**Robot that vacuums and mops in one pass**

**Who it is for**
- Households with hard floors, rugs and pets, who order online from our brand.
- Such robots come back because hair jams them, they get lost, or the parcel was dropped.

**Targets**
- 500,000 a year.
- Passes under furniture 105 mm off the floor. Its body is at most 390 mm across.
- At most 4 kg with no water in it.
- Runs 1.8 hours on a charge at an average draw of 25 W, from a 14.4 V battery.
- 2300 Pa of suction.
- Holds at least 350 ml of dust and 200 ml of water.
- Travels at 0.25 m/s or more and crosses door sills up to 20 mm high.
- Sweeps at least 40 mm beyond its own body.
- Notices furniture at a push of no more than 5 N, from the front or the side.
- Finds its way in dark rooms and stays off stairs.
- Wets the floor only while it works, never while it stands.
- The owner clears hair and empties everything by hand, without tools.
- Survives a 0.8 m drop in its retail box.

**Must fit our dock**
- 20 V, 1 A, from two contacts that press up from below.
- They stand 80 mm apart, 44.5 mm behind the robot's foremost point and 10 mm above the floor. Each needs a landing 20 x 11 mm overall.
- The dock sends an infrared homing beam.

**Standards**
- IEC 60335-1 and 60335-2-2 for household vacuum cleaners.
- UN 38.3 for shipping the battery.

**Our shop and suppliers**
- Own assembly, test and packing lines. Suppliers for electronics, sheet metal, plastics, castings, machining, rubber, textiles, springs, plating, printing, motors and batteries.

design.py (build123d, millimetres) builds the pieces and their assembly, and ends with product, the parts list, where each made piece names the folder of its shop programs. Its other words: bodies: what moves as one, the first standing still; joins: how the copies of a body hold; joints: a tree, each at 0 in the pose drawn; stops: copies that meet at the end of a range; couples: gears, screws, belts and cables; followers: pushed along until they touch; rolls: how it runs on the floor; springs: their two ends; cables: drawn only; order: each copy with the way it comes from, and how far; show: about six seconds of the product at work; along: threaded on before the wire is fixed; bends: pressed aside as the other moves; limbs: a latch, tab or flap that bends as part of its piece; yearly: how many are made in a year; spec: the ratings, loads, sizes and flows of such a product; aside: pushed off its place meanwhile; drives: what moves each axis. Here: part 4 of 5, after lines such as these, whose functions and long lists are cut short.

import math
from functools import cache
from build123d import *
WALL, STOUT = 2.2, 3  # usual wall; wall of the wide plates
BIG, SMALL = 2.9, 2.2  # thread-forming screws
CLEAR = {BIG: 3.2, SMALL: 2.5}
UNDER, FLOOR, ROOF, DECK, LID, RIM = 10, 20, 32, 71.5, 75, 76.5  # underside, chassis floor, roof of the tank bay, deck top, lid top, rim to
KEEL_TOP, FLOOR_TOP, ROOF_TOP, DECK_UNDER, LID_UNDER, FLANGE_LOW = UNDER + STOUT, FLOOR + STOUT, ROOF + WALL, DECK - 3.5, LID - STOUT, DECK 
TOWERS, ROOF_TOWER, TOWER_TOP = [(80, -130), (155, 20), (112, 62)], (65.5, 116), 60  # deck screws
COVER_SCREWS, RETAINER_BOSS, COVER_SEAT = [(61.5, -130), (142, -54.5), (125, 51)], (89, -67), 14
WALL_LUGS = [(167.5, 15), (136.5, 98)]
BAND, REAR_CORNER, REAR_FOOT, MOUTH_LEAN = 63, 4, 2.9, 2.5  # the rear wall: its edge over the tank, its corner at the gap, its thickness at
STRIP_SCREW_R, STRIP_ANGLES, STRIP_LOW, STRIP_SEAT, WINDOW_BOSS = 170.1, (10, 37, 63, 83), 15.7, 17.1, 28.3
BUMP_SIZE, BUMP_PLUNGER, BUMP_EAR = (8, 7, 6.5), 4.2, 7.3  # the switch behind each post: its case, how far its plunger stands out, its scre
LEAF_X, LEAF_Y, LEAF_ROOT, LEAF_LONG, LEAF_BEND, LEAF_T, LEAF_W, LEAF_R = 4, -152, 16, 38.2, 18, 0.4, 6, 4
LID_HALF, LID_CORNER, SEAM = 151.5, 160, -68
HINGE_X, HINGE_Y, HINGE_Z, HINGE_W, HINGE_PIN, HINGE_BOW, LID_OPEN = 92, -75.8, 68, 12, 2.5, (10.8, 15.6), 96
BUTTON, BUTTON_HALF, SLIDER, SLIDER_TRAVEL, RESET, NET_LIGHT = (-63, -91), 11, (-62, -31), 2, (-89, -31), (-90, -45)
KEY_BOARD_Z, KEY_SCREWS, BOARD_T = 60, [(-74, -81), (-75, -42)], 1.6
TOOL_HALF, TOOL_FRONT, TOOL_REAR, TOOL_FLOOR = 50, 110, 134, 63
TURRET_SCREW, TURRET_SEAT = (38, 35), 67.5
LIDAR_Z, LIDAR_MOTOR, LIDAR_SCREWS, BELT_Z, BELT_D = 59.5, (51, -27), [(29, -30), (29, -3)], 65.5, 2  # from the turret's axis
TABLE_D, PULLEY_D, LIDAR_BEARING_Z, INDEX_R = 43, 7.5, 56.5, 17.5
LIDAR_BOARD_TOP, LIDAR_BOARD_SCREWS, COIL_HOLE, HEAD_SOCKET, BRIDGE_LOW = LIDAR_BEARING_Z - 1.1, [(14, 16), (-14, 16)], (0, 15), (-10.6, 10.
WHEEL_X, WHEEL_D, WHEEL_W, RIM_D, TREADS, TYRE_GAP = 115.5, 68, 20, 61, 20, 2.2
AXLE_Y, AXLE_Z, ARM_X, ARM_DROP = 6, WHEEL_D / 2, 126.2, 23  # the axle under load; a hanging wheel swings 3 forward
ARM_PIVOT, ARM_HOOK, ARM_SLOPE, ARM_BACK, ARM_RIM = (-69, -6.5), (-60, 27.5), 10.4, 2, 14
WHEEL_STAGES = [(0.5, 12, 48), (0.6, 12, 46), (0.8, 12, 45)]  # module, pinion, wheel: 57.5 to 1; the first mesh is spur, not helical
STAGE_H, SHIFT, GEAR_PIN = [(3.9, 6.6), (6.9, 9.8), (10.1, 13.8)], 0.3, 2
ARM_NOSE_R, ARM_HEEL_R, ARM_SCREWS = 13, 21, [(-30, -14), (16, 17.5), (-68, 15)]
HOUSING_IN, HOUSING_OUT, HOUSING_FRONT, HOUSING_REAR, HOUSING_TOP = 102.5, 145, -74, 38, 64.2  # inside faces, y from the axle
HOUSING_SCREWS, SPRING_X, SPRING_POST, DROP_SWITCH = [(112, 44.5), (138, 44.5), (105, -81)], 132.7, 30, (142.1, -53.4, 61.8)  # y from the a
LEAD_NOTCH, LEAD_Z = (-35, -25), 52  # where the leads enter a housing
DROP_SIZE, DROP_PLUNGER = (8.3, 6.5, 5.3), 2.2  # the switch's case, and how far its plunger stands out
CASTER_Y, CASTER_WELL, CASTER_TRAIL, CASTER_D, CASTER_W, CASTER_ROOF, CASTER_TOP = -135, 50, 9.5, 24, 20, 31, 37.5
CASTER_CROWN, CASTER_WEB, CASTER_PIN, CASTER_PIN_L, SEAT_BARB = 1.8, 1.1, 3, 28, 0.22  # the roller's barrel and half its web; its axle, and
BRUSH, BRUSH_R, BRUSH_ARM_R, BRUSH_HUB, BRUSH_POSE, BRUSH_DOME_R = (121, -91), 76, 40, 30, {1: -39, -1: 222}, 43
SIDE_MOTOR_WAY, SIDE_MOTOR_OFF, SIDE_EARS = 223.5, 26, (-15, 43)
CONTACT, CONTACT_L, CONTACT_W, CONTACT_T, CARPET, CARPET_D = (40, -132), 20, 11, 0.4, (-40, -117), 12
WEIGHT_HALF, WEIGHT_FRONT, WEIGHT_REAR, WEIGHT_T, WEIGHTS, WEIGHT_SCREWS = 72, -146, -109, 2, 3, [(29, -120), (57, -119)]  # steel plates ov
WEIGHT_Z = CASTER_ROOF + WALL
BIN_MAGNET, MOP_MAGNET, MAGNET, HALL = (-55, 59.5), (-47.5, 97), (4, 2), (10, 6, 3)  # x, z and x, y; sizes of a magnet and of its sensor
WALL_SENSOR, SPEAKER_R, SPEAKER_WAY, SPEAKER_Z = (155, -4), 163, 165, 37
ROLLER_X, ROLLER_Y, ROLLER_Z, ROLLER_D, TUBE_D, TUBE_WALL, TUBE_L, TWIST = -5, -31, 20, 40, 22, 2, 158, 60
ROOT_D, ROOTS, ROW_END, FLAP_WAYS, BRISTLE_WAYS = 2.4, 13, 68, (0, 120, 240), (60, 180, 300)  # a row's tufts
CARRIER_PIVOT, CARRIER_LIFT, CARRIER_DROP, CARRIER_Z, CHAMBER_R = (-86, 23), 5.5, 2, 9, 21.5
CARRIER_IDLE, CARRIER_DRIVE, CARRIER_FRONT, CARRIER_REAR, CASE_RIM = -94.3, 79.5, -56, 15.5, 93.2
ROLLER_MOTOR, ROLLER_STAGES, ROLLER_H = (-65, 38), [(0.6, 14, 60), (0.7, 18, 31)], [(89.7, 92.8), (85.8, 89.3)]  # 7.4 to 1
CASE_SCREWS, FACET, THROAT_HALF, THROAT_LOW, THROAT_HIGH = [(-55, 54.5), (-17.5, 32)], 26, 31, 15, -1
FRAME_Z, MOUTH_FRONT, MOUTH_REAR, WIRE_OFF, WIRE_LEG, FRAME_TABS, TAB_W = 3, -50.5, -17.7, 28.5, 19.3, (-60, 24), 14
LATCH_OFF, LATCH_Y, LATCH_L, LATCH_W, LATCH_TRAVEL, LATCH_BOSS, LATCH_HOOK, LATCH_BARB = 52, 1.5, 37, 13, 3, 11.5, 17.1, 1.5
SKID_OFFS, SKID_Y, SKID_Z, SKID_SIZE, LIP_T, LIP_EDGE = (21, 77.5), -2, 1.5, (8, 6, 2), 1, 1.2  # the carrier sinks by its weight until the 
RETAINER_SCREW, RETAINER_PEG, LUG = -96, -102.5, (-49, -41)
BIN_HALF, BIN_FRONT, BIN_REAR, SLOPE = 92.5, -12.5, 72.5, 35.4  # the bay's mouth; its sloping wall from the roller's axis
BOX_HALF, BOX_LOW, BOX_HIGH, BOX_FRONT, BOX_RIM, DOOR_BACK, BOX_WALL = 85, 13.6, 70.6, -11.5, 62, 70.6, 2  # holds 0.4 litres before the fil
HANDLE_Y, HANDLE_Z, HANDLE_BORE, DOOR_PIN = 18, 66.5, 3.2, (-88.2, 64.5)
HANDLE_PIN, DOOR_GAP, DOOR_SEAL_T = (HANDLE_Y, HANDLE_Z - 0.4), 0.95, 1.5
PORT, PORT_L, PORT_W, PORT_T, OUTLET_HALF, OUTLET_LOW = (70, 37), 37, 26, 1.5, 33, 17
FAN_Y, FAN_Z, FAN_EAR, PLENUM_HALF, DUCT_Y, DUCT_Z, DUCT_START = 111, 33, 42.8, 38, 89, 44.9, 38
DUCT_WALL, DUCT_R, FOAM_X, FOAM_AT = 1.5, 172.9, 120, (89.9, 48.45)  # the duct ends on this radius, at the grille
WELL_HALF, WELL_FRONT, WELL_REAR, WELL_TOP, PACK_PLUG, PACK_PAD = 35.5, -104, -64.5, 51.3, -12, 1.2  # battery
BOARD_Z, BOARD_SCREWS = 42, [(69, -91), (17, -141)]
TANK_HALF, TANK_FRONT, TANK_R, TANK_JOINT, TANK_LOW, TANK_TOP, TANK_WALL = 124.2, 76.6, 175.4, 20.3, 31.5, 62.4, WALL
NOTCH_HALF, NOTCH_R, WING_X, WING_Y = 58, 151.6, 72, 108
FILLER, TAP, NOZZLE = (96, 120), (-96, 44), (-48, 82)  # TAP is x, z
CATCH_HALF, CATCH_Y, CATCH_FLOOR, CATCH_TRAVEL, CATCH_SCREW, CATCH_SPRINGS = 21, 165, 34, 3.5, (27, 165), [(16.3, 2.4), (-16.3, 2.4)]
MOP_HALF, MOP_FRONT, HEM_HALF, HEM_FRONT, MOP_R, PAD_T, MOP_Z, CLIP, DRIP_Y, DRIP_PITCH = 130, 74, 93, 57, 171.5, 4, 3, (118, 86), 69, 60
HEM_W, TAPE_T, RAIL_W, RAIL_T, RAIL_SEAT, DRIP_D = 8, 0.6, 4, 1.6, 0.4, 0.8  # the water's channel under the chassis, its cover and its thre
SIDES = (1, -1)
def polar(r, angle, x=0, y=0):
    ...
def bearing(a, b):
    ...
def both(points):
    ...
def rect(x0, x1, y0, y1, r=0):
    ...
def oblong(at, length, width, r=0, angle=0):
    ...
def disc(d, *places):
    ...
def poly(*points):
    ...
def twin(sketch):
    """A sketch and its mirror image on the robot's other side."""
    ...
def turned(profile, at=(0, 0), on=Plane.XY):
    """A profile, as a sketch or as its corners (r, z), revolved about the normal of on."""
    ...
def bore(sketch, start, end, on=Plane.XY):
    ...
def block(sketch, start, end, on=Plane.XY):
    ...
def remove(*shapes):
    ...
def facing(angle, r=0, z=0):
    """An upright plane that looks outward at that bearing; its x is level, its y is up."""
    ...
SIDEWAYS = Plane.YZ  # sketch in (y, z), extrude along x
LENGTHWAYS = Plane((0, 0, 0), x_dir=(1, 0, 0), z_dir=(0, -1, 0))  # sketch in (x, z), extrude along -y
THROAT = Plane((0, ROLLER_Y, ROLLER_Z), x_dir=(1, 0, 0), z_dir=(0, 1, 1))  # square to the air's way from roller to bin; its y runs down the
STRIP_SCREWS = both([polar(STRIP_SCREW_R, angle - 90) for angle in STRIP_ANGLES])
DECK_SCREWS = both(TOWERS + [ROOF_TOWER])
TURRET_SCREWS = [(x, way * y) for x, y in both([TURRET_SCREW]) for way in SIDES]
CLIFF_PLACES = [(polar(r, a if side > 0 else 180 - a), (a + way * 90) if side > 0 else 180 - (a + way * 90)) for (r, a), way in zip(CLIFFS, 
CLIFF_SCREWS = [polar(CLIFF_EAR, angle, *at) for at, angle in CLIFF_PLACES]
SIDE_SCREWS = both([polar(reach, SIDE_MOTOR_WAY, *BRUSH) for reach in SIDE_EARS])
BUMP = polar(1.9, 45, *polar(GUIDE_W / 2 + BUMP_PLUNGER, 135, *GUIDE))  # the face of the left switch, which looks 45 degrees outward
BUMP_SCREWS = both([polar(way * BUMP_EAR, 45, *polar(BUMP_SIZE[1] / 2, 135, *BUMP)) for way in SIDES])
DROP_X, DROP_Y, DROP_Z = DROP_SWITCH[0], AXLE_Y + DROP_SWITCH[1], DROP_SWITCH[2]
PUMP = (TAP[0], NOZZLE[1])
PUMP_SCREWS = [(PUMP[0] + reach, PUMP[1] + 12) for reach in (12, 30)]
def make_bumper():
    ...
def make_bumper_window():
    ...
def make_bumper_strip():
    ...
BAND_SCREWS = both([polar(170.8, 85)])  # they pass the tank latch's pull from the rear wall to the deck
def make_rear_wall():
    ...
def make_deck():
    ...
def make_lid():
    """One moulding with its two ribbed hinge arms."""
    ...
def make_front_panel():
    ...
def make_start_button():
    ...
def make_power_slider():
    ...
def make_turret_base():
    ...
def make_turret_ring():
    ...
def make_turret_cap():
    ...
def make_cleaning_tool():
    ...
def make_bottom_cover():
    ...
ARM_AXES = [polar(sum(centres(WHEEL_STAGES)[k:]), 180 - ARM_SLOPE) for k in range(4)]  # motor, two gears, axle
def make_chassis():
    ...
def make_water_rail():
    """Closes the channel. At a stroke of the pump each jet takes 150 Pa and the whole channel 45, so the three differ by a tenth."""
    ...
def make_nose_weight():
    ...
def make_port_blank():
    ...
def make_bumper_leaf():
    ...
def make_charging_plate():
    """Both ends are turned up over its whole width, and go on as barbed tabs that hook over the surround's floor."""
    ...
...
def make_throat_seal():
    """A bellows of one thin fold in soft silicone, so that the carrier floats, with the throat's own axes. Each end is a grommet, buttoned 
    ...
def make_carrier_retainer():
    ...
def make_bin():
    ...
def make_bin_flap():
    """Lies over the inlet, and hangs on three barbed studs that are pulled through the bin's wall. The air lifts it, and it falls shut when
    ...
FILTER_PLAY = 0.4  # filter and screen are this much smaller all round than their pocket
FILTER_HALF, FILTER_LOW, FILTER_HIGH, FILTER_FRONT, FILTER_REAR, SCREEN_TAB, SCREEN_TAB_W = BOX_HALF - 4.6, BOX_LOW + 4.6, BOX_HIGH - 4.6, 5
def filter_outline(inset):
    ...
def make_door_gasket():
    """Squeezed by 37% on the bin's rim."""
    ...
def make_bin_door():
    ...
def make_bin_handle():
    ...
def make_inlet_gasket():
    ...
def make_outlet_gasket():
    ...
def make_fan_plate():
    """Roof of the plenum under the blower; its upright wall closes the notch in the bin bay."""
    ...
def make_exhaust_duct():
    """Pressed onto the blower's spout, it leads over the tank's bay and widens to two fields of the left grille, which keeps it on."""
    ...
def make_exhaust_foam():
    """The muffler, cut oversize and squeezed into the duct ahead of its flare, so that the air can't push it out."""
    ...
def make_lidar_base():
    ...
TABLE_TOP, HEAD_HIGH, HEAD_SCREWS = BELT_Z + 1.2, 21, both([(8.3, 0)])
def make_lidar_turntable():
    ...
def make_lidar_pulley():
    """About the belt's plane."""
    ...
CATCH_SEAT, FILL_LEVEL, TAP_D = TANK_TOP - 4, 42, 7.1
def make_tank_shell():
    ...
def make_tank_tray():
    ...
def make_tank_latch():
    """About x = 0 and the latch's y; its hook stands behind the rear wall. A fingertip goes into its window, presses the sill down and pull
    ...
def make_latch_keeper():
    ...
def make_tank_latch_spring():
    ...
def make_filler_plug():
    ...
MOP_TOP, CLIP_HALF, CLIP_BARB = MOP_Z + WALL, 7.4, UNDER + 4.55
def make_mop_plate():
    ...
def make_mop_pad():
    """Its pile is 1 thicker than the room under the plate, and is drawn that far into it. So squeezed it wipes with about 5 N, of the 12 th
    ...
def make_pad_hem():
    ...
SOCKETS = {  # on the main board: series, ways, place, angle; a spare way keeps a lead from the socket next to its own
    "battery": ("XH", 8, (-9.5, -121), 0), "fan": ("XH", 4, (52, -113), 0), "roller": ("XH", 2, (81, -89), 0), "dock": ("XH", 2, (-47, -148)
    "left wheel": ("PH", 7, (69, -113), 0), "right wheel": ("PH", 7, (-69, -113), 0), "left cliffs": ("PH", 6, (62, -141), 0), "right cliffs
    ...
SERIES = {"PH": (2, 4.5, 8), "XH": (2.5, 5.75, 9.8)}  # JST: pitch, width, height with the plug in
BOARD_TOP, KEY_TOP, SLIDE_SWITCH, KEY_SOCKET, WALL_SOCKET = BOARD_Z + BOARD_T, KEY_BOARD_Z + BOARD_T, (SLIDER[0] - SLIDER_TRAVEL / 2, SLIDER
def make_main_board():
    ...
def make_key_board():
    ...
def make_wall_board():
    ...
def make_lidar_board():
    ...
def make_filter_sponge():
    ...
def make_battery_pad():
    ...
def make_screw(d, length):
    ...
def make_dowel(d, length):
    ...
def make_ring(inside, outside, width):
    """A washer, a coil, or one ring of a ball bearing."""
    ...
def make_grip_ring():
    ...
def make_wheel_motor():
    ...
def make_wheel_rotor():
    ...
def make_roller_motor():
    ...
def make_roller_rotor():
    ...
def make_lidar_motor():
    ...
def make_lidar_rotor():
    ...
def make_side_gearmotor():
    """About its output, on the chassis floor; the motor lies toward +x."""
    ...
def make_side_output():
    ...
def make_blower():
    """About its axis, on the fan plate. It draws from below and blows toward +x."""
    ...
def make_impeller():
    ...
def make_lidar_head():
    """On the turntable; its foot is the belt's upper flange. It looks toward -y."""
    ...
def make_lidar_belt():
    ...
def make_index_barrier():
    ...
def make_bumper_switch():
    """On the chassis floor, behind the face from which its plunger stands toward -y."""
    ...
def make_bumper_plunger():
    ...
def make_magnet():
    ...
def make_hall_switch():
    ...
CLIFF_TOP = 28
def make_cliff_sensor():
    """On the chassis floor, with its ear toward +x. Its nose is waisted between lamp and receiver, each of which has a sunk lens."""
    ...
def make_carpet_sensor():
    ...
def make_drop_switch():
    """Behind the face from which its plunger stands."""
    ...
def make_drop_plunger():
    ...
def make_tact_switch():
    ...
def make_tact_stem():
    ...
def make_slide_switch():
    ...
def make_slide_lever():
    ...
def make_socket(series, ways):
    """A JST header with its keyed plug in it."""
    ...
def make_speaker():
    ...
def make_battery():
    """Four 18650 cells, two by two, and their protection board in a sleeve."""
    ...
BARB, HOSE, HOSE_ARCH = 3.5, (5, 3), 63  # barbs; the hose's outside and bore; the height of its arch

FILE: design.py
@cache
def make_pump():
    """About its head, at the height of the tap: the inlet looks toward +y, the outlet up."""
    ears, seat = [(x - PUMP[0], y - PUMP[1]) for x, y in PUMP_SCREWS], ROOF_TOP + 6 - TAP[1]
    with BuildPart() as pump:
        block(oblong((0, 0), 14, 13.6, 2), -9, 5)
        block(disc(13, (0, -2)), 7, 33, SIDEWAYS)
        block(oblong((0, 0), 8, 0.6), 33, 35.5, SIDEWAYS)
        block(rect(ears[0][0] - 3.2, ears[1][0] + 3, 5, ears[0][1] + 3, 2), seat, seat + 1.5)
        block(disc(BARB), 5, 10)
        block(disc(BARB), -6.8, -12, LENGTHWAYS)
        bore(disc(1.8), -0.9, 10)
        bore(disc(1.8), 0.5, -12, LENGTHWAYS)
        bore(disc(CLEAR[SMALL], *ears), seat, 0)
    return pump.part


def hose(*points):
    with BuildPart() as tube:
        with BuildLine() as path:
            FilletPolyline(*points, radius=8) if len(points) > 2 else Line(*points)
        with BuildSketch(Plane(points[0], z_dir=Vector(points[1]) - Vector(points[0]))):
            Circle(HOSE[0] / 2)
            Circle(HOSE[1] / 2, mode=Mode.SUBTRACT)
        sweep(path=path.line)
    return tube.part


@cache
def make_suction_hose():
    return hose((TAP[0], PUMP[1] + 7, TAP[1]), (TAP[0], WING_Y - 5, TAP[1]))


@cache
def make_pressure_hose():
    return hose((*PUMP, TAP[1] + 5.5), (*PUMP, HOSE_ARCH), (*NOZZLE, HOSE_ARCH), (*NOZZLE, UNDER + 4))


@cache
def make_tank_coupling():
    """Along z from the line of the tank's step; it sits in the bulkhead's slot, and its probe opens the tank's valve."""
    with BuildPart() as coupling:
        add(turned([(0.9, -10), (BARB / 2, -10), (BARB / 2, -4.9), (5.5, -4.9), (5.5, -3.25), (3.86, -3.25), (3.86, -0.65), (5.5, -0.65), (5.5, 0), (1.5, 0), (1.5, 5.5), (1.2, 6), (0.9, 6)]))
    return coupling.part


@cache
def make_tank_valve():
    """Along z like the coupling, with its pick-up tube and strainer toward -y."""
    drop = TAP[1] - UNDER - TANK_WALL - 0.5
    with BuildPart() as valve:
        add(turned([(0, 0.45), (3.5, 0.45), (3.5, 0.55 + TANK_WALL), (5, 0.55 + TANK_WALL), (5, 15), (0, 15)]))
        block(disc(5, (0, 9.5)), 0, drop - 6, LENGTHWAYS)
        block(disc(11, (0, 9.5)), drop - 6, drop, LENGTHWAYS)
        remove(turned([(0, 0), (3.2, 0), (1.8, 2), (1.8, 3.6), (1.5, 3.9), (1.5, 4.6), (1.8, 4.6), (1.8, 11.5), (0, 11.5)]))  # a funnel leads the probe to a rubber lip
        bore(disc(3, (0, 9.5)), 0, drop, LENGTHWAYS)
    return valve.part


@cache
def make_fine_filter():
    """Pleated, in a frame, with its foam edge drawn squeezed and its pull ribbon folded; sketched like the bin's door."""
    deep, pleats = 7, 26
    folds = [((FILTER_HALF - 1.5) * (k / pleats - 1), 0.3 + (deep - 1.9) * (k % 2)) for k in range(2 * pleats + 1)]
    with BuildPart() as element:
        block(filter_outline(FILTER_PLAY), 0, deep)
        block(filter_outline(0.05), 1, deep - 1)
        bore(filter_outline(FILTER_PLAY + 2), 0, deep)
        block(poly(*folds, *[(x, z + 0.8) for x, z in folds[::-1]]), -FILTER_LOW - 1, -FILTER_HIGH + 1, LENGTHWAYS)
        block(rect(-6, 6, FILTER_HIGH - 24, FILTER_HIGH - 1), deep - 0.4, deep)
    return element.part


@cache
def make_mesh_screen():
    with BuildPart() as screen:
        block(filter_outline(FILTER_PLAY) + rect(-SCREEN_TAB_W / 2, SCREEN_TAB_W / 2, FILTER_LOW - SCREEN_TAB, FILTER_HIGH + SCREEN_TAB), 0, 1)
        bore(twin(rect(1, 39, FILTER_LOW + 3, FILTER_HIGH - 3) + rect(41, FILTER_HALF - 3, FILTER_LOW + 3, FILTER_HIGH - 3)), 0.3, 1)
    return screen.part


@cache
def make_tool_brush():
    with BuildPart() as brush:
        block(poly((-26, -8), (-26, 8), (-32, 8), (-47, 9.5), (-47, -9.5), (-32, -8)), 0.5, 3)
    return brush.part


@cache
def make_hook_tape():
    with BuildPart() as tape:
        block(oblong((0, 0), 90, 20), 0, TAPE_T)
    return tape.part


# ---- Places ----
def from_below(at, z):
    return Pos(*at, z) * Rot(180, 0, 0)


def on_arm(side, at=(0, 0), h=0, outward=1):
    """On an axis of a wheel arm: z runs outward, x along the gear train."""
    return Plane((side * (ARM_X + h), AXLE_Y + at[0], AXLE_Z + at[1]), x_dir=(0, *polar(1, -ARM_SLOPE)), z_dir=(side * outward, 0, 0)).location


def along_x(x, at, angle=0, way=1):
    return Plane((x, *at), x_dir=(0, *polar(1, angle)), z_dir=(way, 0, 0)).location


def along_y(y, at=(0, 0)):
    """Sketched as seen from the front; z runs forward."""
    return Plane((at[0], y, at[1]), x_dir=(1, 0, 0), z_dir=(0, -1, 0)).location


def at_brush(side, z=0, angle=None):
    return Pos(side * BRUSH[0], BRUSH[1], z) * Rot(0, 0, BRUSH_POSE[side] if angle is None else angle)


def at_lidar(z=0, at=(0, 0)):
    return Pos(at[0], SEAM + at[1], z)


def at_bump(side):
    return Pos(side * BUMP[0], BUMP[1], FLOOR_TOP) * Rot(0, 0, side * 45)


def uses(series, ways):
    return [use for use, socket in SOCKETS.items() if socket[:2] == (series, ways)]


def on_board(use):
    return Pos(*SOCKETS[use][2], BOARD_TOP) * Rot(0, 0, SOCKETS[use][3])


AT_TAP = Plane((TAP[0], WING_Y, TAP[1]), x_dir=(-1, 0, 0), z_dir=(0, 1, 0)).location
CASTER_AXLE, LEAF_Z = (CASTER_Y + CASTER_TRAIL, CASTER_D / 2), CASTER_ROOF + WALL + LEAF_W / 2
LATCH_SCREWS = [(x + side * LATCH_BOSS, LATCH_Y) for x, side in LATCHES]
BIN_SENSOR = (BIN_MAGNET[0], BIN_FRONT - 1.9, BIN_MAGNET[1])

if __name__ == "__main__":
    assembly = Compound(children=[
        Location() * make_chassis(),  # Chassis-1
        Location() * make_bottom_cover(),  # Bottom cover-1
        Location() * make_rear_wall(),  # Rear wall-1
        Location() * make_deck(),  # Deck-1
        Location() * make_front_panel(),  # Front panel-1
        Location() * make_lid(),  # Lid-1
        *[along_x(side * HINGE_X - 12, (HINGE_Y, HINGE_Z)) * make_dowel(HINGE_PIN, 24) for side in SIDES],  # Hinge pin

        Pos(0, (TOOL_FRONT + TOOL_REAR) / 2, TOOL_FLOOR) * make_cleaning_tool(),  # Cleaning tool-1
        Pos(0, (TOOL_FRONT + TOOL_REAR) / 2, TOOL_FLOOR) * make_tool_brush(),  # Tool brush-1
        *[Pos(*at, UNDER) * make_port_blank() for at in both([PORT])],  # Port blank
        *[from_below(at, TOWER_TOP - WALL) * make_screw(BIG, 9.5) for at in DECK_SCREWS],  # Deck screw
        *[from_below(at, COVER_SEAT - 1.6) * make_screw(BIG, 9.5) for at in both(COVER_SCREWS + [RETAINER_BOSS])],  # Cover screw
        *[from_below(at, FLOOR) * make_screw(BIG, 9.5) for at in both(WALL_LUGS)],  # Wall screw
        *[from_below(at, BAND + 2) * make_screw(SMALL, 6.5) for at in BAND_SCREWS],  # Band screw

        Location() * make_bumper(),  # Bumper-1
        Location() * make_bumper_window(),  # Bumper window-1
        Location() * make_bumper_strip(),  # Bumper strip-1
        *[Pos(side * LEAF_X, LEAF_Y, LEAF_Z) * Rot(0, 90 - 90 * side, 0) * make_bumper_leaf() for side in SIDES],  # Bumper leaf
        *[from_below(at, STRIP_SEAT) * make_screw(SMALL, 16) for at in STRIP_SCREWS],  # Strip screw
        *[at_bump(side) * make_bumper_switch() for side in SIDES],  # Bumper sensor
        *[at_bump(side) * along_y(0, (0, BUMP_SIZE[2] / 2)) * make_bumper_plunger() for side in SIDES],  # Bumper sensor plunger
        *[Pos(*at, FLOOR_TOP + 1.5) * make_screw(SMALL, 6.5) for at in BUMP_SCREWS],  # Bumper sensor screw

        Pos(0, AXLE_Y) * make_left_wheel_housing(),  # Left wheel housing-1
        Pos(0, AXLE_Y) * make_right_wheel_housing(),  # Right wheel housing-1
        Pos(ARM_X, AXLE_Y, AXLE_Z) * make_left_arm(),  # Left arm-1
        Pos(-ARM_X, AXLE_Y, AXLE_Z) * make_right_arm(),  # Right arm-1
        Pos(ARM_X, AXLE_Y, AXLE_Z) * make_left_arm_cover(),  # Left arm cover-1
        Pos(-ARM_X, AXLE_Y, AXLE_Z) * make_right_arm_cover(),  # Right arm cover-1
        *[on_arm(side, ARM_AXES[0]) * Rot(0, 0, 90 - 180 * (side > 0)) * make_wheel_motor() for side in SIDES],  # Wheel motor
        *[on_arm(side, ARM_AXES[0]) * make_wheel_rotor() for side in SIDES],  # Wheel motor rotor
        *[on_arm(side, ARM_AXES[0]) * make_wheel_pinion() for side in SIDES],  # Wheel pinion
        *[on_arm(side, ARM_AXES[1]) * make_first_gear() for side in SIDES],  # First gear
        *[on_arm(side, ARM_AXES[2]) * make_second_gear() for side in SIDES],  # Second gear
        *[on_arm(side) * make_output_gear() for side in SIDES],  # Output gear
        *[on_arm(side, at, 0.9) * make_dowel(GEAR_PIN, 14) for side in SIDES for at in ARM_AXES[1:3]],  # Gear pin
        *[on_arm(side, h=-7) * make_ring(13.2, 19, 5) for side in SIDES],  # Wheel bearing outer ring
        *[on_arm(side, h=-7) * make_ring(10, 12.9, 5) for side in SIDES],  # Wheel bearing inner ring
        *[on_arm(side) * make_wheel() for side in SIDES],  # Wheel
        *[along_x(side * WHEEL_X, (AXLE_Y, AXLE_Z), -90, side) * make_tyre() for side in SIDES],  # Tyre
        *[on_arm(side, h=WHEEL_SEAT - 2.2, outward=-1) * make_screw(BIG, 9.5) for side in SIDES],  # Wheel screw
        *[on_arm(side, at, ARM_BACK) * make_screw(2, 4) for side in SIDES for at in WHEEL_MOTOR_SCREWS],  # Wheel motor screw
        *[on_arm(side, at, ARM_RIM + 1.8) * make_screw(SMALL, 6.5) for side in SIDES for at in ARM_SCREWS],  # Arm screw
        *[on_arm(side, ARM_PIVOT, (HOUSING_IN + HOUSING_OUT) / 2 - 24 - ARM_X) * make_dowel(4, 48) for side in SIDES],  # Arm pivot
        *[along_y(AXLE_Y + SPRING_END, (side * SPRING_X, SPRING_Z)) * make_arm_spring() for side in SIDES],  # Arm spring
        *[along_y(DROP_Y, (side * DROP_X, DROP_Z)) * make_drop_switch() for side in SIDES],  # Drop switch
        *[along_y(DROP_Y, (side * DROP_X, DROP_Z)) * make_drop_plunger() for side in SIDES],  # Drop switch plunger
        *[Pos(side * x, AXLE_Y + y, FLOOR_TOP + WALL) * make_screw(BIG, 9.5) for side in SIDES for x, y in HOUSING_SCREWS],  # Housing screw

        Pos(0, CASTER_Y) * make_caster_fork(),  # Caster fork-1
        Pos(0, CASTER_Y, STEM_Z) * Rot(180, 0, 0) * make_caster_stem(),  # Caster stem-1
        Pos(0, CASTER_Y, STEM_Z - STEM_GROOVE[2] + 0.05) * make_grip_ring(),  # Grip ring-1
        along_x(0, CASTER_AXLE) * make_caster_roller(),  # Caster roller-1
        along_x(-CASTER_PIN_L / 2, CASTER_AXLE) * make_dowel(CASTER_PIN, CASTER_PIN_L),  # Caster axle-1
        *[Pos(0, 0, WEIGHT_Z + k * WEIGHT_T) * make_nose_weight() for k in range(WEIGHTS)],  # Nose weight
        *[Pos(*at, WEIGHT_Z + WEIGHTS * WEIGHT_T) * make_screw(SMALL, 13) for at in both(WEIGHT_SCREWS)],  # Weight screw

        *[at_brush(side, FLOOR_TOP, 90 + side * (SIDE_MOTOR_WAY - 90)) * make_side_gearmotor() for side in SIDES],  # Side gearmotor
        *[at_brush(side, FLOOR_TOP) * make_side_output() for side in SIDES],  # Side gearmotor output
        *[at_brush(side) * make_brush_hub() for side in SIDES],  # Brush hub
        *[at_brush(side) * make_side_brush() for side in SIDES],  # Side brush
        *[at_brush(side) * Rot(0, 0, angle) * make_bristle_tuft() for side in SIDES for angle in (0, 120, 240)],  # Bristle tuft
        *[Pos(*at, FLOOR_TOP + 1.5) * make_screw(SMALL, 6.5) for at in SIDE_SCREWS],  # Gearmotor screw

        Location() * make_roller_carrier(),  # Roller carrier-1
        Location() * make_roller_case_cover(),  # Roller case cover-1
        along_x(ROLLER_MOTOR_X, ROLLER_MOTOR, 72) * make_roller_motor(),  # Roller motor-1
        along_x(ROLLER_MOTOR_X, ROLLER_MOTOR) * make_roller_rotor(),  # Roller motor rotor-1
        along_x(0, ROLLER_MOTOR, bearing(ROLLER_MOTOR, ROLLER_IDLER)) * make_roller_pinion(),  # Roller pinion-1
        along_x(0, ROLLER_IDLER) * make_roller_idler(),  # Roller idler-1
        along_x(CARRIER_DRIVE + 1, ROLLER_IDLER) * make_dowel(GEAR_PIN, 14),  # Idler pin-1
        along_x(0, ROLLER) * make_roller_socket(),  # Roller socket-1
        along_x(ROLLER_H[1][0] - 5.4, ROLLER) * make_ring(13.2, 19, 5),  # Socket bearing outer ring-1
        along_x(ROLLER_H[1][0] - 5.4, ROLLER) * make_ring(10, 12.9, 5),  # Socket bearing inner ring-1
        *[along_x(CASE_BACK, at) * make_screw(2.5, 5) for at in ROLLER_MOTOR_SCREWS],  # Roller motor screw
        *[along_x(CASE_RIM + 2, at) * make_screw(SMALL, 6.5) for at in CASE_SCREWS],  # Case screw
        along_x(ROLLER_X, ROLLER) * make_roller_core(),  # Roller core-1
        along_x(TUBE_ENDS[0], ROLLER, way=-1) * make_roller_idle_end(),  # Roller idle end-1
        along_x(TUBE_ENDS[0] + 4.6, ROLLER, way=-1) * make_dowel(3, 12),  # Roller pin-1
        along_x(CAP_FRONT, ROLLER, way=-1) * make_bearing_cap(),  # Bearing cap-1
        along_x(CAP_FRONT - 0.3, ROLLER, way=-1) * make_ring(4.6, 7, 3),  # Cap bearing outer ring-1
        along_x(CAP_FRONT - 0.3, ROLLER, way=-1) * make_ring(3, 4.3, 3),  # Cap bearing inner ring-1
        *[along_x(ROLLER_X, ROLLER, angle) * make_roller_flap() for angle in FLAP_WAYS],  # Roller flap
        *[along_x(ROLLER_X, ROLLER, angle) * make_bristle_row() for angle in BRISTLE_WAYS],  # Bristle row
        Location() * make_roller_frame(),  # Roller frame-1
        Location() * make_front_flap(),  # Front flap-1
        Location() * make_rear_lip(),  # Rear lip-1
        *[Pos(*at, SKID_Z) * make_skid() for at in SKIDS],  # Skid
        Pos(ROLLER_X + LATCH_OFF, LATCH_Y) * make_left_frame_latch(),  # Left frame latch-1
        Pos(ROLLER_X - LATCH_OFF, LATCH_Y) * make_right_frame_latch(),  # Right frame latch-1
        *[along_x(x + side * DISH_IN, (LATCH_Y, LATCH_Z), way=-side) * make_latch_spring() for x, side in LATCHES],  # Latch spring
        *[Pos(*at, CARRIER_Z) * make_ring(3.2, 7, 0.5) for at in LATCH_SCREWS],  # Latch washer
        *[Pos(*at, CARRIER_Z + 0.5) * make_screw(SMALL, 5) for at in LATCH_SCREWS],  # Latch screw
        *[Pos(ROLLER_X + side * WIRE_OFF, ROLLER_Y, WIRE_Z) * make_guard_wire() for side in SIDES],  # Guard wire
        THROAT.offset(FACET).location * make_throat_seal(),  # Throat seal-1
        *[Pos(side * RETAINER_BOSS[0], 0) * make_carrier_retainer() for side in SIDES],  # Carrier retainer
        *[from_below((side * RETAINER_BOSS[0], RETAINER_SCREW), FLOOR - WALL) * make_screw(BIG, 9.5) for side in SIDES],  # Retainer screw

        Location() * make_bin(),  # Bin-1
        Location() * make_bin_door(),  # Bin door-1
        Location() * make_bin_handle(),  # Bin handle-1
        Location() * make_bin_flap(),  # Bin flap-1
        along_y(BOX_FRONT + MAGNET[1], BIN_MAGNET) * make_magnet(),  # Magnet-1
        along_y(BIN_SENSOR[1], BIN_MAGNET) * make_hall_switch(),  # Hall switch-1
        Pos(*DOOR_PIN, BOX_LOW + 3.5) * make_dowel(2, 45),  # Door pin-1
        *[along_x(side * (BIN_HALF - 1.2), HANDLE_PIN, way=-side) * make_dowel(3, 10) for side in SIDES],  # Handle pin
        along_y(FILTER_REAR) * make_fine_filter(),  # Fine filter-1
        along_y(FILTER_REAR - 7) * make_filter_sponge(),  # Filter sponge-1
        along_y(FILTER_REAR - 9) * make_mesh_screen(),  # Mesh screen-1
        THROAT.offset(SLOPE + WALL - 0.6).location * make_inlet_gasket(),  # Inlet gasket-1
        along_y(BOX_RIM + DOOR_GAP) * make_door_gasket(),  # Door gasket-1
        along_y(DOOR_BACK + 2) * make_outlet_gasket(),  # Outlet gasket-1
        Location() * make_fan_plate(),  # Fan plate-1
        Pos(0, FAN_Y, FAN_Z) * make_blower(),  # Blower-1
        Pos(0, FAN_Y, FAN_Z) * make_impeller(),  # Blower impeller-1
        *[Pos(side * FAN_EAR, FAN_Y, FAN_Z + 2) * make_screw(BIG, 13) for side in SIDES],  # Blower screw
        Location() * make_exhaust_duct(),  # Exhaust duct-1
        along_x(FOAM_X, FOAM_AT) * make_exhaust_foam(),  # Exhaust foam-1

        at_lidar() * make_lidar_base(),  # Lidar base-1
        at_lidar(LIDAR_BOARD_TOP - BOARD_T) * make_lidar_board(),  # Lidar board-1
        *[from_below((x, SEAM + y), LIDAR_BOARD_TOP - BOARD_T) * make_screw(SMALL, 6.5) for x, y in LIDAR_BOARD_SCREWS],  # Lidar board screw
        at_lidar() * make_lidar_turntable(),  # Lidar turntable-1
        at_lidar(TABLE_TOP) * make_lidar_head(),  # Lidar head-1
        *[from_below((x, SEAM + y), TABLE_TOP - 2) * make_screw(2, 5) for x, y in HEAD_SCREWS],  # Head screw
        at_lidar(LIDAR_BEARING_Z) * make_ring(13.2, 19, 5),  # Lidar bearing outer ring-1
        at_lidar(LIDAR_BEARING_Z) * make_ring(10, 12.9, 5),  # Lidar bearing inner ring-1
        at_lidar(LIDAR_Z + 2) * make_ring(21, 26.6, 1.2),  # Sending coil-1
        at_lidar(BELT_Z - 2) * make_ring(21, 26.6, 1.2),  # Receiving coil-1
        at_lidar(LIDAR_Z, (-INDEX_R, 0)) * make_index_barrier(),  # Index sensor-1
        at_lidar(LIDAR_Z, LIDAR_MOTOR) * make_lidar_motor(),  # Lidar motor-1
        at_lidar(LIDAR_Z, LIDAR_MOTOR) * make_lidar_rotor(),  # Lidar motor rotor-1
        at_lidar(BELT_Z, LIDAR_MOTOR) * make_lidar_pulley(),  # Lidar pulley-1
        at_lidar(BELT_Z) * make_lidar_belt(),  # Lidar belt-1
        *[at_lidar(LIDAR_Z + 2, (LIDAR_MOTOR[0] + side * 8.5, LIDAR_MOTOR[1])) * make_screw(2, 4) for side in SIDES],  # Lidar motor screw
        *[at_lidar(LIDAR_Z + 2, at) * make_screw(BIG, 9.5) for at in both(LIDAR_SCREWS)],  # Lidar screw
        at_lidar() * make_turret_base(),  # Turret base-1
        at_lidar() * make_turret_ring(),  # Turret ring-1
        at_lidar() * make_turret_cap(),  # Turret cap-1
        *[at_lidar(TURRET_SEAT + 2, at) * make_screw(SMALL, 6.5) for at in TURRET_SCREWS],  # Turret screw

        Location() * make_tank_shell(),  # Tank shell-1
        Location() * make_tank_tray(),  # Tank tray-1
        AT_TAP * make_tank_valve(),  # Tank valve-1
        Pos(*FILLER, TANK_TOP - 1) * make_filler_plug(),  # Filler plug-1
        Pos(0, CATCH_Y) * make_tank_latch(),  # Tank latch-1
        *[Pos(x, CATCH_Y + y, CATCH_FLOOR) * make_tank_latch_spring() for x, y in CATCH_SPRINGS],  # Tank latch spring
        Pos(0, CATCH_Y, CATCH_SEAT) * make_latch_keeper(),  # Latch keeper-1
        *[Pos(*at, CATCH_SEAT + 2) * make_screw(SMALL, 6.5) for at in both([CATCH_SCREW])],  # Keeper screw
        Location() * make_mop_plate(),  # Mop plate-1
        Location() * make_mop_pad(),  # Mop pad-1
        Pos(0, 0, 0.5) * make_pad_hem(),  # Pad hem-1
        Pos(*MOP_MAGNET, MOP_TOP) * make_magnet(),  # Magnet-2
        Pos(*MOP_MAGNET, KEEL_TOP - 0.8) * Rot(0, 0, 90) * make_hall_switch(),  # Hall switch-2
        Pos(0, 0, UNDER + RAIL_SEAT - RAIL_T) * make_water_rail(),  # Water rail-1
        *[Pos(*at, MOP_Z - TAPE_T) * make_hook_tape() for at in ((65, 102), (-65, 102), (0, 150))],  # Hook tape
        AT_TAP * make_tank_coupling(),  # Tank coupling-1
        Pos(*PUMP, TAP[1]) * make_pump(),  # Pump-1
        *[Pos(*at, ROOF_TOP + 7.5) * make_screw(SMALL, 6.5) for at in PUMP_SCREWS],  # Pump screw
        Location() * make_suction_hose(),  # Suction hose-1
        Location() * make_pressure_hose(),  # Pressure hose-1

        Pos(0, (WELL_FRONT + WELL_REAR) / 2, KEEL_TOP) * make_battery(),  # Battery-1
        Pos(0, (WELL_FRONT + WELL_REAR) / 2, WELL_TOP - PACK_PAD) * make_battery_pad(),  # Battery pad-1
        *[Pos(*at, UNDER) * make_charging_plate() for at in both([CONTACT])],  # Charging plate
        Pos(0, 0, BOARD_Z) * make_main_board(),  # Main board-1
        *[on_board(use) * make_socket("PH", 2) for use in uses("PH", 2)],  # Socket PH2
        on_board("pump") * make_socket("PH", 3),  # Socket PH3-1
        *[on_board(use) * make_socket("PH", 4) for use in uses("PH", 4)],  # Socket PH4
        on_board("presence") * make_socket("PH", 5),  # Socket PH5-1
        *[on_board(use) * make_socket("PH", 6) for use in uses("PH", 6)],  # Socket PH6
        *[on_board(use) * make_socket("PH", 7) for use in uses("PH", 7)],  # Socket PH7
        on_board("lidar") * make_socket("PH", 8),  # Socket PH8-1
        *[on_board(use) * make_socket("XH", 2) for use in uses("XH", 2)],  # Socket XH2
        on_board("fan") * make_socket("XH", 4),  # Socket XH4-1
        on_board("battery") * make_socket("XH", 8),  # Socket XH8-1
        *[Pos(*at, BOARD_TOP) * make_screw(BIG, 9.5) for at in both(BOARD_SCREWS)],  # Board screw
        Pos(0, 0, KEY_BOARD_Z) * make_key_board(),  # Key board-1
        *[Pos(*at, KEY_TOP) * make_tact_switch() for at in (BUTTON, RESET)],  # Tact switch
        *[Pos(*at, KEY_TOP) * make_tact_stem() for at in (BUTTON, RESET)],  # Tact switch stem
        Pos(*SLIDE_SWITCH, KEY_TOP) * make_slide_switch(),  # Power switch-1
        Pos(*SLIDE_SWITCH, KEY_TOP) * make_slide_lever(),  # Power switch lever-1
        Pos(*BUTTON) * make_start_button(),  # Start button-1
        Pos(*SLIDER) * make_power_slider(),  # Power slider-1
        *[from_below(at, KEY_BOARD_Z) * make_screw(SMALL, 6.5) for at in KEY_SCREWS],  # Key board screw
        *[Pos(side * WALL_SENSOR[0], WALL_SENSOR[1], BOARD_Z + BOARD_T * (side < 0)) * Rot(0, 90 - 90 * side, 0) * make_wall_board() for side in SIDES],  # Wall board
        *[Pos(*at, BOARD_TOP) * make_screw(SMALL, 6.5) for at in both([WALL_SENSOR])],  # Wall board screw
        *[Pos(*at, FLOOR_TOP) * Rot(0, 0, angle) * make_cliff_sensor() for at, angle in CLIFF_PLACES],  # Cliff sensor

        *[Pos(*at, FLOOR_TOP + 1.5) * make_screw(SMALL, 6.5) for at in CLIFF_SCREWS],  # Cliff sensor screw
        Pos(*CARPET, UNDER + 0.2) * make_carpet_sensor(),  # Carpet sensor-1
        facing(SPEAKER_WAY, SPEAKER_R, SPEAKER_Z).location * make_speaker(),  # Speaker-1
    ])


# ---- The product ----
UP, DOWN, AHEAD, ASTERN, LEFT, RIGHT = [0, 0, 1], [0, 0, -1], [0, -1, 0], [0, 1, 0], [1, 0, 0], [-1, 0, 0]
HANDS = [("left", 1, 1), ("right", -1, 2)]  # name, side, number of the copy
WHITE, BLACK, GREY, LIGHT_GREY, SMOKED = "#f3f3f6 plastic", "#1b1b1d plastic", "#55575c plastic", "#8e9096 plastic", "#4a4d55 plastic"
MADE = [
    ("PC-ABS", WHITE, ["Rear wall", "Deck", "Front panel", "Lid", "Bumper", "Start button"]),
    ("PC-ABS V0", BLACK, ["Chassis", "Bottom cover"]),
    ("PC-ABS", BLACK, ["Bumper strip", "Left wheel housing", "Right wheel housing", "Left arm", "Right arm", "Left arm cover", "Right arm cover", "Wheel", "Roller carrier", "Roller case cover", "Roller frame", "Lidar base", "Water rail"]),
    ("PC-ABS", GREY, ["Mop plate", "Bin handle", "Bin door"]),
    ("ABS", BLACK, ["Port blank", "Carrier retainer", "Fan plate", "Exhaust duct", "Lidar turntable", "Tank latch", "Latch keeper", "Cleaning tool"]),
    ("ABS", "#d02a22 plastic", ["Power slider"]),
    ("ABS", "#d9c531 plastic", ["Roller core", "Roller idle end"]),
    ("PC", WHITE, ["Turret base", "Turret cap"]),
    ("PC", "#101012 plastic", ["Turret ring", "Bumper window"]),
    ("PC", SMOKED, ["Bin", "Tank shell", "Tank tray"]),
    ("acetal (POM)", "white plastic", ["Wheel pinion", "First gear", "Second gear", "Roller pinion", "Roller idler"]),
    ("acetal (POM)", BLACK, ["Caster fork", "Caster roller", "Bearing cap", "Brush hub"]),
    ("acetal (POM)", LIGHT_GREY, ["Left frame latch", "Right frame latch"]),
    ("PA6", "#e8e2cf plastic", ["Output gear", "Roller socket"]),
    ("TPE", "black rubber", ["Tyre", "Side brush", "Front flap", "Rear lip"]),
    ("TPE", "#d9c531 rubber", ["Roller flap"]),
    ("rubber EPDM", "black rubber", ["Bin flap"]),
    ("silicone", "black rubber", ["Throat seal"]),
    ("silicone", "#2a8fd6 rubber", ["Filler plug"]),
    ("foam", "black foam", ["Inlet gasket", "Outlet gasket", "Door gasket", "Exhaust foam", "Filter sponge", "Battery pad"]),
    ("fabric", "#8fb4d6 fabric", ["Mop pad", "Pad hem"]),
    ("felt", "black felt", ["Skid"]),
    ("galvanised steel DX51D", "zinc steel", ["Nose weight"]),
    ("stainless spring steel 301", "stainless steel", ["Bumper leaf"]),
    ("stainless steel 304", "stainless steel", ["Guard wire", "Latch spring", "Tank latch spring"]),
    ("spring steel", "steel", ["Arm spring"]),
    ("cold-heading steel C10C", "nickel", ["Caster stem"]),
    ("brass C260", "nickel", ["Charging plate"]),
    ("brass C360", "brass", ["Lidar pulley"]),
    ("FR4", "green", ["Main board", "Key board", "Wall board", "Lidar board"])]
STANDARD = {
    "TAPPING 2.9x9.5": ["Deck screw", "Cover screw", "Wall screw", "Wheel screw", "Housing screw", "Retainer screw", "Lidar screw", "Board screw"],
    "TAPPING 2.2x6.5": ["Band screw", "Bumper sensor screw", "Arm screw", "Gearmotor screw", "Case screw", "Turret screw", "Keeper screw", "Pump screw", "Key board screw", "Wall board screw", "Cliff sensor screw", "Lidar board screw"],
    "TAPPING 2.2x16": ["Strip screw"], "TAPPING 2.2x13": ["Weight screw"], "TAPPING 2.9x13": ["Blower screw"], "TAPPING 2.2x5": ["Latch screw"], "ISO7089 M3": ["Latch washer"],
    "ISO7045 M2x4": ["Wheel motor screw", "Lidar motor screw"], "ISO7045 M2x5": ["Head screw"], "ISO7045 M2.5x5": ["Roller motor screw"],  # the machine screws have a locking patch
    "ISO2338 2x14": ["Gear pin", "Idler pin"],  # shut in by blind holes at both ends
    "ISO2338 3x28": ["Caster axle"],
    "BEARING 6800": [f"{use} bearing {ring} ring" for use in ("Wheel", "Socket", "Lidar") for ring in ("outer", "inner")],
    "BEARING 683": ["Cap bearing outer ring", "Cap bearing inner ring"]}
UNITS = [  # as sold; then each of its pieces with material, finish and grams
    ("brushed DC motor 500, 12 V, 6500 rpm, 15 mN m and 1.1 A at stall, with Hall encoder and knurled shaft", ("Wheel motor", "steel", "zinc steel", 47), ("Wheel motor rotor", "steel", "steel", 2.5)),
    ("brushed DC motor 385, 12 V, 9500 rpm, 50 mN m and 4.3 A at stall, with knurled shaft", ("Roller motor", "steel", "zinc steel", 74), ("Roller motor rotor", "steel", "steel", 1.6)),
    ("brushed DC motor 300, 6 V, 5000 rpm, 3.2 mN m and 0.3 A at stall", ("Lidar motor", "steel", "zinc steel", 21.4), ("Lidar motor rotor", "steel", "steel", 0.5)),
    ("side brush gear motor 12 V, 50:1, 150 rpm, 0.14 N m and 0.5 A at stall", ("Side gearmotor", "ABS", GREY, 55), ("Side gearmotor output", "acetal", "white plastic", 1.3)),
    ("brushless blower motor 14.4 V 35 W, 17000 rpm, 2300 Pa, with its driver and speed signal", ("Blower", "PA6-GF30", BLACK, 158), ("Blower impeller", "PA6-GF30", GREY, 14)),
    ("sealed detector microswitch 8.3 x 6.5 x 5.3, spring plunger of 2 mm travel that switches at 0.6, 12 V 0.1 A", ("Drop switch", "pbt", BLACK, 0.6), ("Drop switch plunger", "pbt", "red plastic", 0.02)),
    ("tactile switch 6 x 6 x 9.5, surface mount, 1.6 N", ("Tact switch", "pa6", BLACK, 0.25), ("Tact switch stem", "pom", GREY, 0.09)),
    ("slide switch C&K OS102011MS2Q, SPDT, 8.6 x 4.3 x 4.4 with detent and upright lever, 2 mm travel", ("Power switch", "steel", "zinc steel", 0.5), ("Power switch lever", "pom", BLACK, 0.05)),
    ("detector microswitch 8 x 7 x 6.5 with mounting ears, spring plunger of 4.2 mm travel that switches at 0.8, 12 V 0.1 A", ("Bumper sensor", "pbt", BLACK, 0.8), ("Bumper sensor plunger", "pom", "white plastic", 0.04)),
    ("time-of-flight range head 905 nm, 1.5 W, with rectifier and regulator for its coil (6 to 10 V) and an infrared data lamp on its axis", ("Lidar head", "PC", BLACK, 45)),
    ("wireless power coil 27 x 21, 12 uH, on ferrite", ("Sending coil", "copper", "copper", 1.8)),
    ("wireless power coil 27 x 21, 24 uH, on ferrite", ("Receiving coil", "copper", "copper", 1.8)),
    ("slotted light barrier 8 x 4, 5 V, open collector", ("Index sensor", "PC", BLACK, 0.2)),
    ("potted Hall switch 10 x 6 x 3 with leads, omnipolar, 3 mT, 3.3 V", ("Hall switch", "pbt", BLACK, 0.4)),
    ("neodymium disc magnet N42, 4 x 2, nickel plated", ("Magnet", "neodymium", "nickel", 0.2)),
    ("stainless wire grip ring 0.45 for a 4 mm caster stem", ("Grip ring", "stainless spring steel 301", "stainless steel", 0.018)),
    ("infrared cliff sensor module 28 x 8, 3.3 V", ("Cliff sensor", "PC", SMOKED, 3.5)),
    ("ultrasonic carpet sensor 12 mm, 300 kHz, 3.3 V", ("Carpet sensor", "aluminium", GREY, 2.5)),
    ("voice speaker 28 mm, 8 ohm, 1 W", ("Speaker", "steel", "zinc steel", 5.5)),
    ("lithium-ion pack 4S 18650, 14.4 V 3500 mAh, with protection board, thermistor and socket", ("Battery", "lithium cells", "#2c62b0 plastic", 210)),
    ("micro diaphragm pump 5 V 0.2 A, 30 ml/min, with check valve", ("Pump", "PP", GREY, 18)),
    ("tank coupling with probe, barb 3.5", ("Tank coupling", "PP", "white plastic", 0.4)),
    ("self-closing tank valve with lip seal, pick-up tube and strainer", ("Tank valve", "ABS", "white plastic", 1.8)),
    ("silicone hose 3 x 5, 14 long", ("Suction hose", "silicone", "clear", 0.2)),
    ("silicone hose 3 x 5, 104 long", ("Pressure hose", "silicone", "clear", 1.5)),
    ("round nitrile drive belt 2 mm, endless, 195 long", ("Lidar belt", "rubber NBR", "black rubber", 0.8)),
    ("pleated E11 air filter 160 x 47 x 7 in its frame, with foam edge and pull ribbon", ("Fine filter", "filter paper", "white", 11)),
    ("nylon mesh air filter 160 x 47 in its frame", ("Mesh screen", "PA6", GREY, 3)),
    ("nylon bristle tuft 43 long", ("Bristle tuft", "nylon bristles", "#3a3a3c plastic", 0.3)),
    ("nylon bristle tufts 2.4 x 11, a row of 13", ("Bristle row", "nylon bristles", "#2a2a2c plastic", 3)),
    ("nylon bristle strip 16 x 21", ("Tool brush", "nylon bristles", BLACK, 0.6)),
    ("hook and loop tape 20 x 90, self-adhesive", ("Hook tape", "fabric", "white fabric", 0.8)),
    *[(f"stainless knurled pin {d} x {length}, knurl 0.25 over size", (name, "stainless steel 304", "stainless steel", round(0.0062 * d * d * length, 1)))
      for name, d, length in (("Door pin", 2, 45), ("Hinge pin", HINGE_PIN, 24), ("Handle pin", 3, 10), ("Roller pin", 3, 12), ("Arm pivot", 4, 48))],
    *[(f"JST {series} connector, {ways} ways, header and plug", (f"Socket {series}{ways}", "pa6", "white plastic", 0.15 * ways)) for series, ways in sorted({socket[:2] for socket in SOCKETS.values()})]]


def piece_list():
    pieces = {name: {"folder": name.lower().replace(" ", "_"), "material": material, "finish": finish} for material, finish, names in MADE for name in names}
    pieces |= {name: {"bought": size} for size, names in STANDARD.items() for name in names}
    pieces |= {name: {"bought": sold, "material": material, "finish": finish, "grams": grams} for sold, *parts in UNITS for name, material, finish, grams in parts}
    for name, d, pitch, apart in (("Wheel motor", 2, 0.4, 15), ("Roller motor", 2.5, 0.45, 16), ("Lidar motor", 2, 0.4, 17)):
        pieces[name]["threads"] = [{"male": False, "d": d, "pitch": pitch, "from": [side * apart / 2, 0, 0], "to": [side * apart / 2, 0, -3]} for side in SIDES]
    pieces["Lidar head"]["threads"] = [{"male": False, "d": 2, "pitch": 0.4, "from": [*at, 0], "to": [*at, 4]} for at in HEAD_SCREWS]
    for name in ("Bumper leaf", "Lidar belt", "Bristle tuft", "Bristle row", "Suction hose", "Pressure hose", "Grip ring"):
        pieces[name]["flexible"] = True
    return pieces


def every(name, count, first=1):
    return [f"{name}-{k}" for k in range(first, first + count)]


def of_side(name, n, count):
    return every(name, count, count * (n - 1) + 1)


def one(*names):
    return [f"{name}-1" for name in names]


SOCKET_COPIES = {use: f"Socket {series}{ways}-{uses(series, ways).index(use) + 1}" for use, (series, ways, *_) in SOCKETS.items()}


def hinge(name, on, at, axis, **more):
    return {"name": name, "type": "hinge", "on": on, "moves": name, "at": list(at), "axis": axis, **more}


def slide(name, on, at, axis, travel, **more):
    return {"name": name, "type": "slide", "on": on, "moves": name, "at": list(at), "axis": axis, "range": [0, travel], **more}


def mesh(follows, drive, ratio, *between):
    return {"follows": follows, "drive": drive, "ratio": ratio, "between": list(between)}


def stop(joint, at, *between):
    return {"joint": joint, "at": at, "between": list(between)}


def put(copies, way=None, travel=20):
    return {"put": [copies] if isinstance(copies, str) else copies, **({"from": way, "travel": travel} if way else {})}


def group(name, *steps):
    return {"group": name, "steps": list(steps)}


def side_of(hand, side, n):
    """All that the product lists for one side's wheel module and side brush."""
    c = lambda name: f"{name}-{n}"
    arm, cover, housing = (f"{hand.title()} {name}-1" for name in ("arm", "arm cover", "wheel housing"))
    axis, out, inward = lambda at: (side * ARM_X, AXLE_Y + at[0], AXLE_Z + at[1]), [side, 0, 0], [-side, 0, 0]
    pins, tufts, rings = of_side("Gear pin", n, 2), of_side("Bristle tuft", n, 3), [c("Wheel bearing outer ring"), c("Wheel bearing inner ring")]
    train = [(f"{hand} wheel motor", c("Wheel pinion")), (f"{hand} first gear", c("First gear")), (f"{hand} second gear", c("Second gear")), (f"{hand} wheel", c("Output gear"))]
    return {
        "bodies": {f"{hand} arm": [arm, cover, c("Wheel motor"), rings[0], *pins, *of_side("Wheel motor screw", n, 2), *of_side("Arm screw", n, 3)],
                   f"{hand} wheel": [c("Wheel"), c("Tyre"), c("Output gear"), rings[1], c("Wheel screw")],
                   f"{hand} second gear": [c("Second gear")], f"{hand} first gear": [c("First gear")], f"{hand} wheel motor": [c("Wheel motor rotor"), c("Wheel pinion")],
                   f"{hand} drop switch": [c("Drop switch plunger")], f"{hand} bumper switch": [c("Bumper sensor plunger")], f"{hand} brush": [c("Side gearmotor output"), c("Brush hub"), c("Side brush"), *tufts]},
        "joins": [[rings[0], arm, "press"], [c("Output gear"), rings[1], "press"], [c("Wheel motor rotor"), c("Wheel pinion"), "press"], [c("Tyre"), c("Wheel"), "overmould"], *[[pin, arm, "press"] for pin in pins],
                  [c("Arm pivot"), housing, "press"], [c("Side gearmotor output"), c("Brush hub"), "snap"], *[[c("Side brush"), insert, "overmould"] for insert in (c("Brush hub"), *tufts)]],
        "joints": [hinge(f"{hand} arm", "frame", axis(ARM_PIVOT), RIGHT, range=[0, ARM_DROP], lifted=True),
                   *[hinge(name, f"{hand} arm", axis(at), LEFT) for (name, _), at in zip(train, ARM_AXES)],
                   slide(f"{hand} drop switch", "frame", (side * DROP_X, DROP_Y, DROP_Z), ASTERN, 2),
                   slide(f"{hand} bumper switch", "frame", (side * BUMP[0], BUMP[1], FLOOR_TOP + BUMP_SIZE[2] / 2), [*polar(1, 90 + side * 45), 0], BUMP_PLUNGER - 0.2),
                   hinge(f"{hand} brush", "frame", (side * BRUSH[0], BRUSH[1], UNDER), [0, 0, -side])],
        "stops": [stop(f"{hand} arm", 0, arm, housing), stop(f"{hand} arm", ARM_DROP, arm, "Chassis-1")],
        "couples": [mesh(fast[0], slow[0], -wheel / pinion, fast[1], slow[1]) for fast, slow, (_, pinion, wheel) in zip(train, train[1:], WHEEL_STAGES)][::-1],
        "followers": [{"joint": f"{hand} drop switch", "between": [c("Drop switch plunger"), cover], "toward": -1},
                      {"joint": f"{hand} bumper switch", "between": [c("Bumper sensor plunger"), "Bumper strip-1"], "toward": -1}],
        "bends": [[tuft, swept] for tuft in tufts for swept in (arm, cover)],
        "springs": [{"copy": c("Arm spring"), "from": ["frame", [side * SPRING_X, AXLE_Y + SPRING_END, SPRING_Z]], "to": [f"{hand} arm", [side * SPRING_X, AXLE_Y + SPRING_START, SPRING_Z]]}],
        "drives": [{"joint": f"{hand} wheel", "by": [c("Wheel motor"), c("Wheel motor rotor")], "rated": 0.15, "peak": 0.6, "speed": 510},
                   {"joint": f"{hand} brush", "by": [c("Side gearmotor"), c("Side gearmotor output")], "rated": 0.03, "peak": 0.12, "speed": 900}],
        "order": [group(f"{hand} wheel", put(c("Wheel")), put(c("Tyre"), out, 25)),
                  group(f"{hand} arm", put(arm), put(rings, inward, 10), put([c("Wheel motor"), c("Wheel motor rotor")], inward, 15), put(of_side("Wheel motor screw", n, 2), out), put(c("Wheel pinion"), out), put(pins, out),
                        put(c("First gear"), out), put(c("Second gear"), out), put(c("Output gear"), out, 40), put(cover, out), put(of_side("Arm screw", n, 3), out), put(f"@{hand} wheel", inward, 30), put(c("Wheel screw"), inward)),
                  group(f"{hand} wheel module", put(housing), put(f"@{hand} arm", DOWN, 60), put(c("Arm pivot"), out, 55), put(c("Arm spring"), UP), put([c("Drop switch"), c("Drop switch plunger")], UP)),
                  put(f"@{hand} wheel module", UP, 80), put(of_side("Housing screw", n, 3), UP, 60), put([c("Side gearmotor"), c("Side gearmotor output")], UP, 70),
                  group(f"{hand} brush", put(c("Side brush")), put(c("Brush hub"), UP), *[put(tuft, [*polar(1, BRUSH_POSE[side] + 120 * k), 0], 12) for k, tuft in enumerate(tufts)])]}


SIDE_LISTS = [side_of(*hand) for hand in HANDS]


def sides(key):
    return [entry for lists in SIDE_LISTS for entry in lists[key]]


def lead(use, d, *points, end, apart=None, colours=("red", "black")):
    """Cores side by side, from their socket on the main board or from the first point. A point is on the frame unless it names a body; apart: from the last point to a terminal."""
    if use:
        points = [(*SOCKETS[use][2], BOARD_TOP + SERIES[SOCKETS[use][0]][2]), *points]
    bodies, points = [p[3] if len(p) > 3 else "frame" for p in points], [Vector(p[:3]) for p in points]
    runs = [(b - a).normalized() for a, b in zip(points, points[1:])]
    ways = [Vector(UP) if use else runs[0], *[(a + b).normalized() for a, b in zip(runs, runs[1:])], Vector(end).normalized()]
    across, offsets = Vector(polar(1, SOCKETS[use][3] if use else 0)), []
    for way in ways:
        across = (across - way * across.dot(way)).normalized()
        offsets.append(across * 0.55 * d * (len(colours) - 1))
    if apart:
        offsets[-1] = Vector(apart) * math.copysign(1, across.dot(Vector(apart)))
    return [{"d": d, "finish": f"{colour} rubber", "through": [[body, [round(v, 1) for v in point + offset * side], [round(v, 2) for v in way]] for body, point, offset, way in zip(bodies, points, offsets, ways)]}
            for colour, side in zip(colours, SIDES)]


SIGNAL = ("yellow", "black")


def side_leads(hand, side):
    m = lambda *points: [(side * x, *rest) for x, *rest in points]
    to_notch = lambda up: [(x, y, z + up) for x, y, z in ([(72, -103, 60.5), (72, -70, 62), (76, -38, 63), (90, -24, 57)] if side > 0 else m((72, -108, 58.5), (76, -94, 54), (78, -56, 54), (90, -30, 55)))]
    round_housing = m((112, -112, 52), (138, -90, 44), (150, -75, 42))
    side_motor = polar(SIDE_MOTOR_OFF, SIDE_MOTOR_WAY, *BRUSH)
    return [*lead(f"{hand} wheel", 1.1, *to_notch(0), *m((100, -22, LEAD_Z - 1.5), (104.2, -27.5, 47.5), (104.2, -35, 41.6, f"{hand} arm")), end=AHEAD),
            *lead(f"{hand} wheel", 0.8, *to_notch(2.2), *m((100, -24, LEAD_Z + 2), (106, -24, LEAD_Z + 2.5), (113, -26, 60.5), (124, -24, 66.3), (135, -23.5, 66.3), (141, -29, 64.5), (DROP_X, DROP_Y + DROP_SIZE[1] + 2.6, DROP_Z)), end=AHEAD, apart=(1.6, 0, 0), colours=SIGNAL),
            *lead(f"{hand} brush", 1, *m((86, -104, 57), (93, -106, 58.5), (*side_motor, FLOOR_TOP + 26.5)), end=DOWN, apart=m((*polar(8, SIDE_MOTOR_WAY + 90), 0))[0]),
            *lead(f"{hand} wall", 0.8, *m((89, -116, 57)), *round_housing, *m((155, -55, 43 + 3 * side), (155, WALL_SENSOR[1] + WALL_SOCKET[1] - 5, 42.8 + 3.2 * side)), end=ASTERN, colours=SIGNAL),
            *lead(f"{hand} bumper", 0.8, *m((70, -133, 57), (76, -134.5, 50), (76.5, -135, 42), (73.5, -135, 33), (66, -127.5, 31.3), (59, -123.8, 30.5), (*polar(BUMP_SIZE[1] + 2.4, 135, *BUMP), FLOOR_TOP + BUMP_SIZE[2] / 2 + 0.3)), end=DOWN,
                  apart=m((*polar(1.6, 45), 0))[0], colours=SIGNAL),
            *lead(f"{hand} cliffs", 0.8, *m((66, -143, 57), (71.5, -148.2, 49), (70, -149, 40), (62, -149, 34), (56, -149, CLIFF_TOP)), end=DOWN, colours=SIGNAL),
            *lead(f"{hand} cliffs", 0.8, *m((69, -141, 58), (84, -138, 56), (97, -128, 53), (114, -114, 49), (139, -89, 40), (150.5, -74, 38), (153, -52, 36), (155.5, -34, CLIFF_TOP)), end=DOWN, colours=SIGNAL),
            *lead(None, 0.8, *m((157, -24, CLIFF_TOP), (154, -16, 34), (149.6, -4, 34), (148.5, 20, 34), (149, 46, 32.5), (148, 62, 31.5), (146.8, 69.5, 31), (146.5, 71, CLIFF_TOP)), end=DOWN, colours=SIGNAL)]


# Rails. VBAT: the pack, 12 to 16.8 V, 4 A at work and 8 A until the controller stops stalled drives, through three 3 A contacts a pole, F1 (7 A) and the main transistor, which the power slider's lead turns on. DOCK: 20 V 1 A from the plates.
# LOGIC: the higher of DOCK and VBAT, so that a docked robot runs from the dock and its charge ends. From it two step-downs: +5V, 3 A, for lidar, pump and speech; +3V3, 2 A, for navigation module, controller and sensors.
# Charger: 0.83 A to 16.8 V, with a timer, on a rail of its own that is the higher of DOCK and the pack; the controller sees the dock's voltage and can stop the charge, the navigation module sees charge and fault.
# Wheel motors: a DRV8870 bridge each, limited to 1.1 A, by the wheel leads, which also bring encoder and drop switch to the controller. Roller: a DRV8870 too, limited to 2.2 A, by the roller lead.
# Side brushes: a transistor, a diode, a shunt that the controller reads and a 0.2 A resettable fuse each. Pump and lidar motor: a transistor and a diode each. Blower: VBAT, 2.4 A, speed command and speed signal, by the fan lead.
# Lidar board: a full bridge and a series capacitor for the sending coil; it and the index sensor are on the lidar lead.
# Cliff, bumper, wall and carpet sensors: inputs of the controller, by their leads. The Hall switches of bin and mop: the presence lead. Speaker: PAM8302 amplifier, behind a divider and low-pass.
# Start, reset, slider and lights: the keys lead. There is no stop button: the slider cuts VBAT, and drop switches and watchdog stop the drivers.
# The pack's thermistor, by the battery lead, stops the charger outside 0 to 40 degrees.
CABLES = [
    *[cable for hand, side, _ in HANDS for cable in side_leads(hand, side)],
    *lead("battery", 1.6, (-13, -126.5, 59.2), (-24, -135, 59), (-35, -127, 58.8), (-29, -116, 58.3), (-15, -110, 58), (PACK_PLUG, -99.7, KEEL_TOP + 39.7), end=(0, 1, -1.6)),  # 55 of slack, to unplug the pack below its well
    *lead("dock", 1.2, (-54, -150, 59), (-65, -152.5, 50), (-62, -149.5, 38), (-54, -145, 30.5), (-50.5, -137, 28.5), (-49.8, CONTACT[1], 17.3), end=DOWN, colours=["black"]),
    *lead("dock", 1.2, (-40, -148, 58), (-22, -146, 57), (30, -146, 57), (46, -151, 55), (49, -156, 48), (47, -154, 41.5), (41, -146.5, 30.5), (32, -137, 29), (30.2, CONTACT[1], 17.3), end=DOWN, colours=["red"]),
    *lead("roller", 1.4, (78, -83, 60), (64, -70, 60), (47, -64, 58.3, "carrier"), (40.2, -64, 53, "carrier"), (ROLLER_MOTOR_X - 39.6, *ROLLER_MOTOR, "carrier"), end=DOWN, apart=(0, *polar(9.2, 72))),
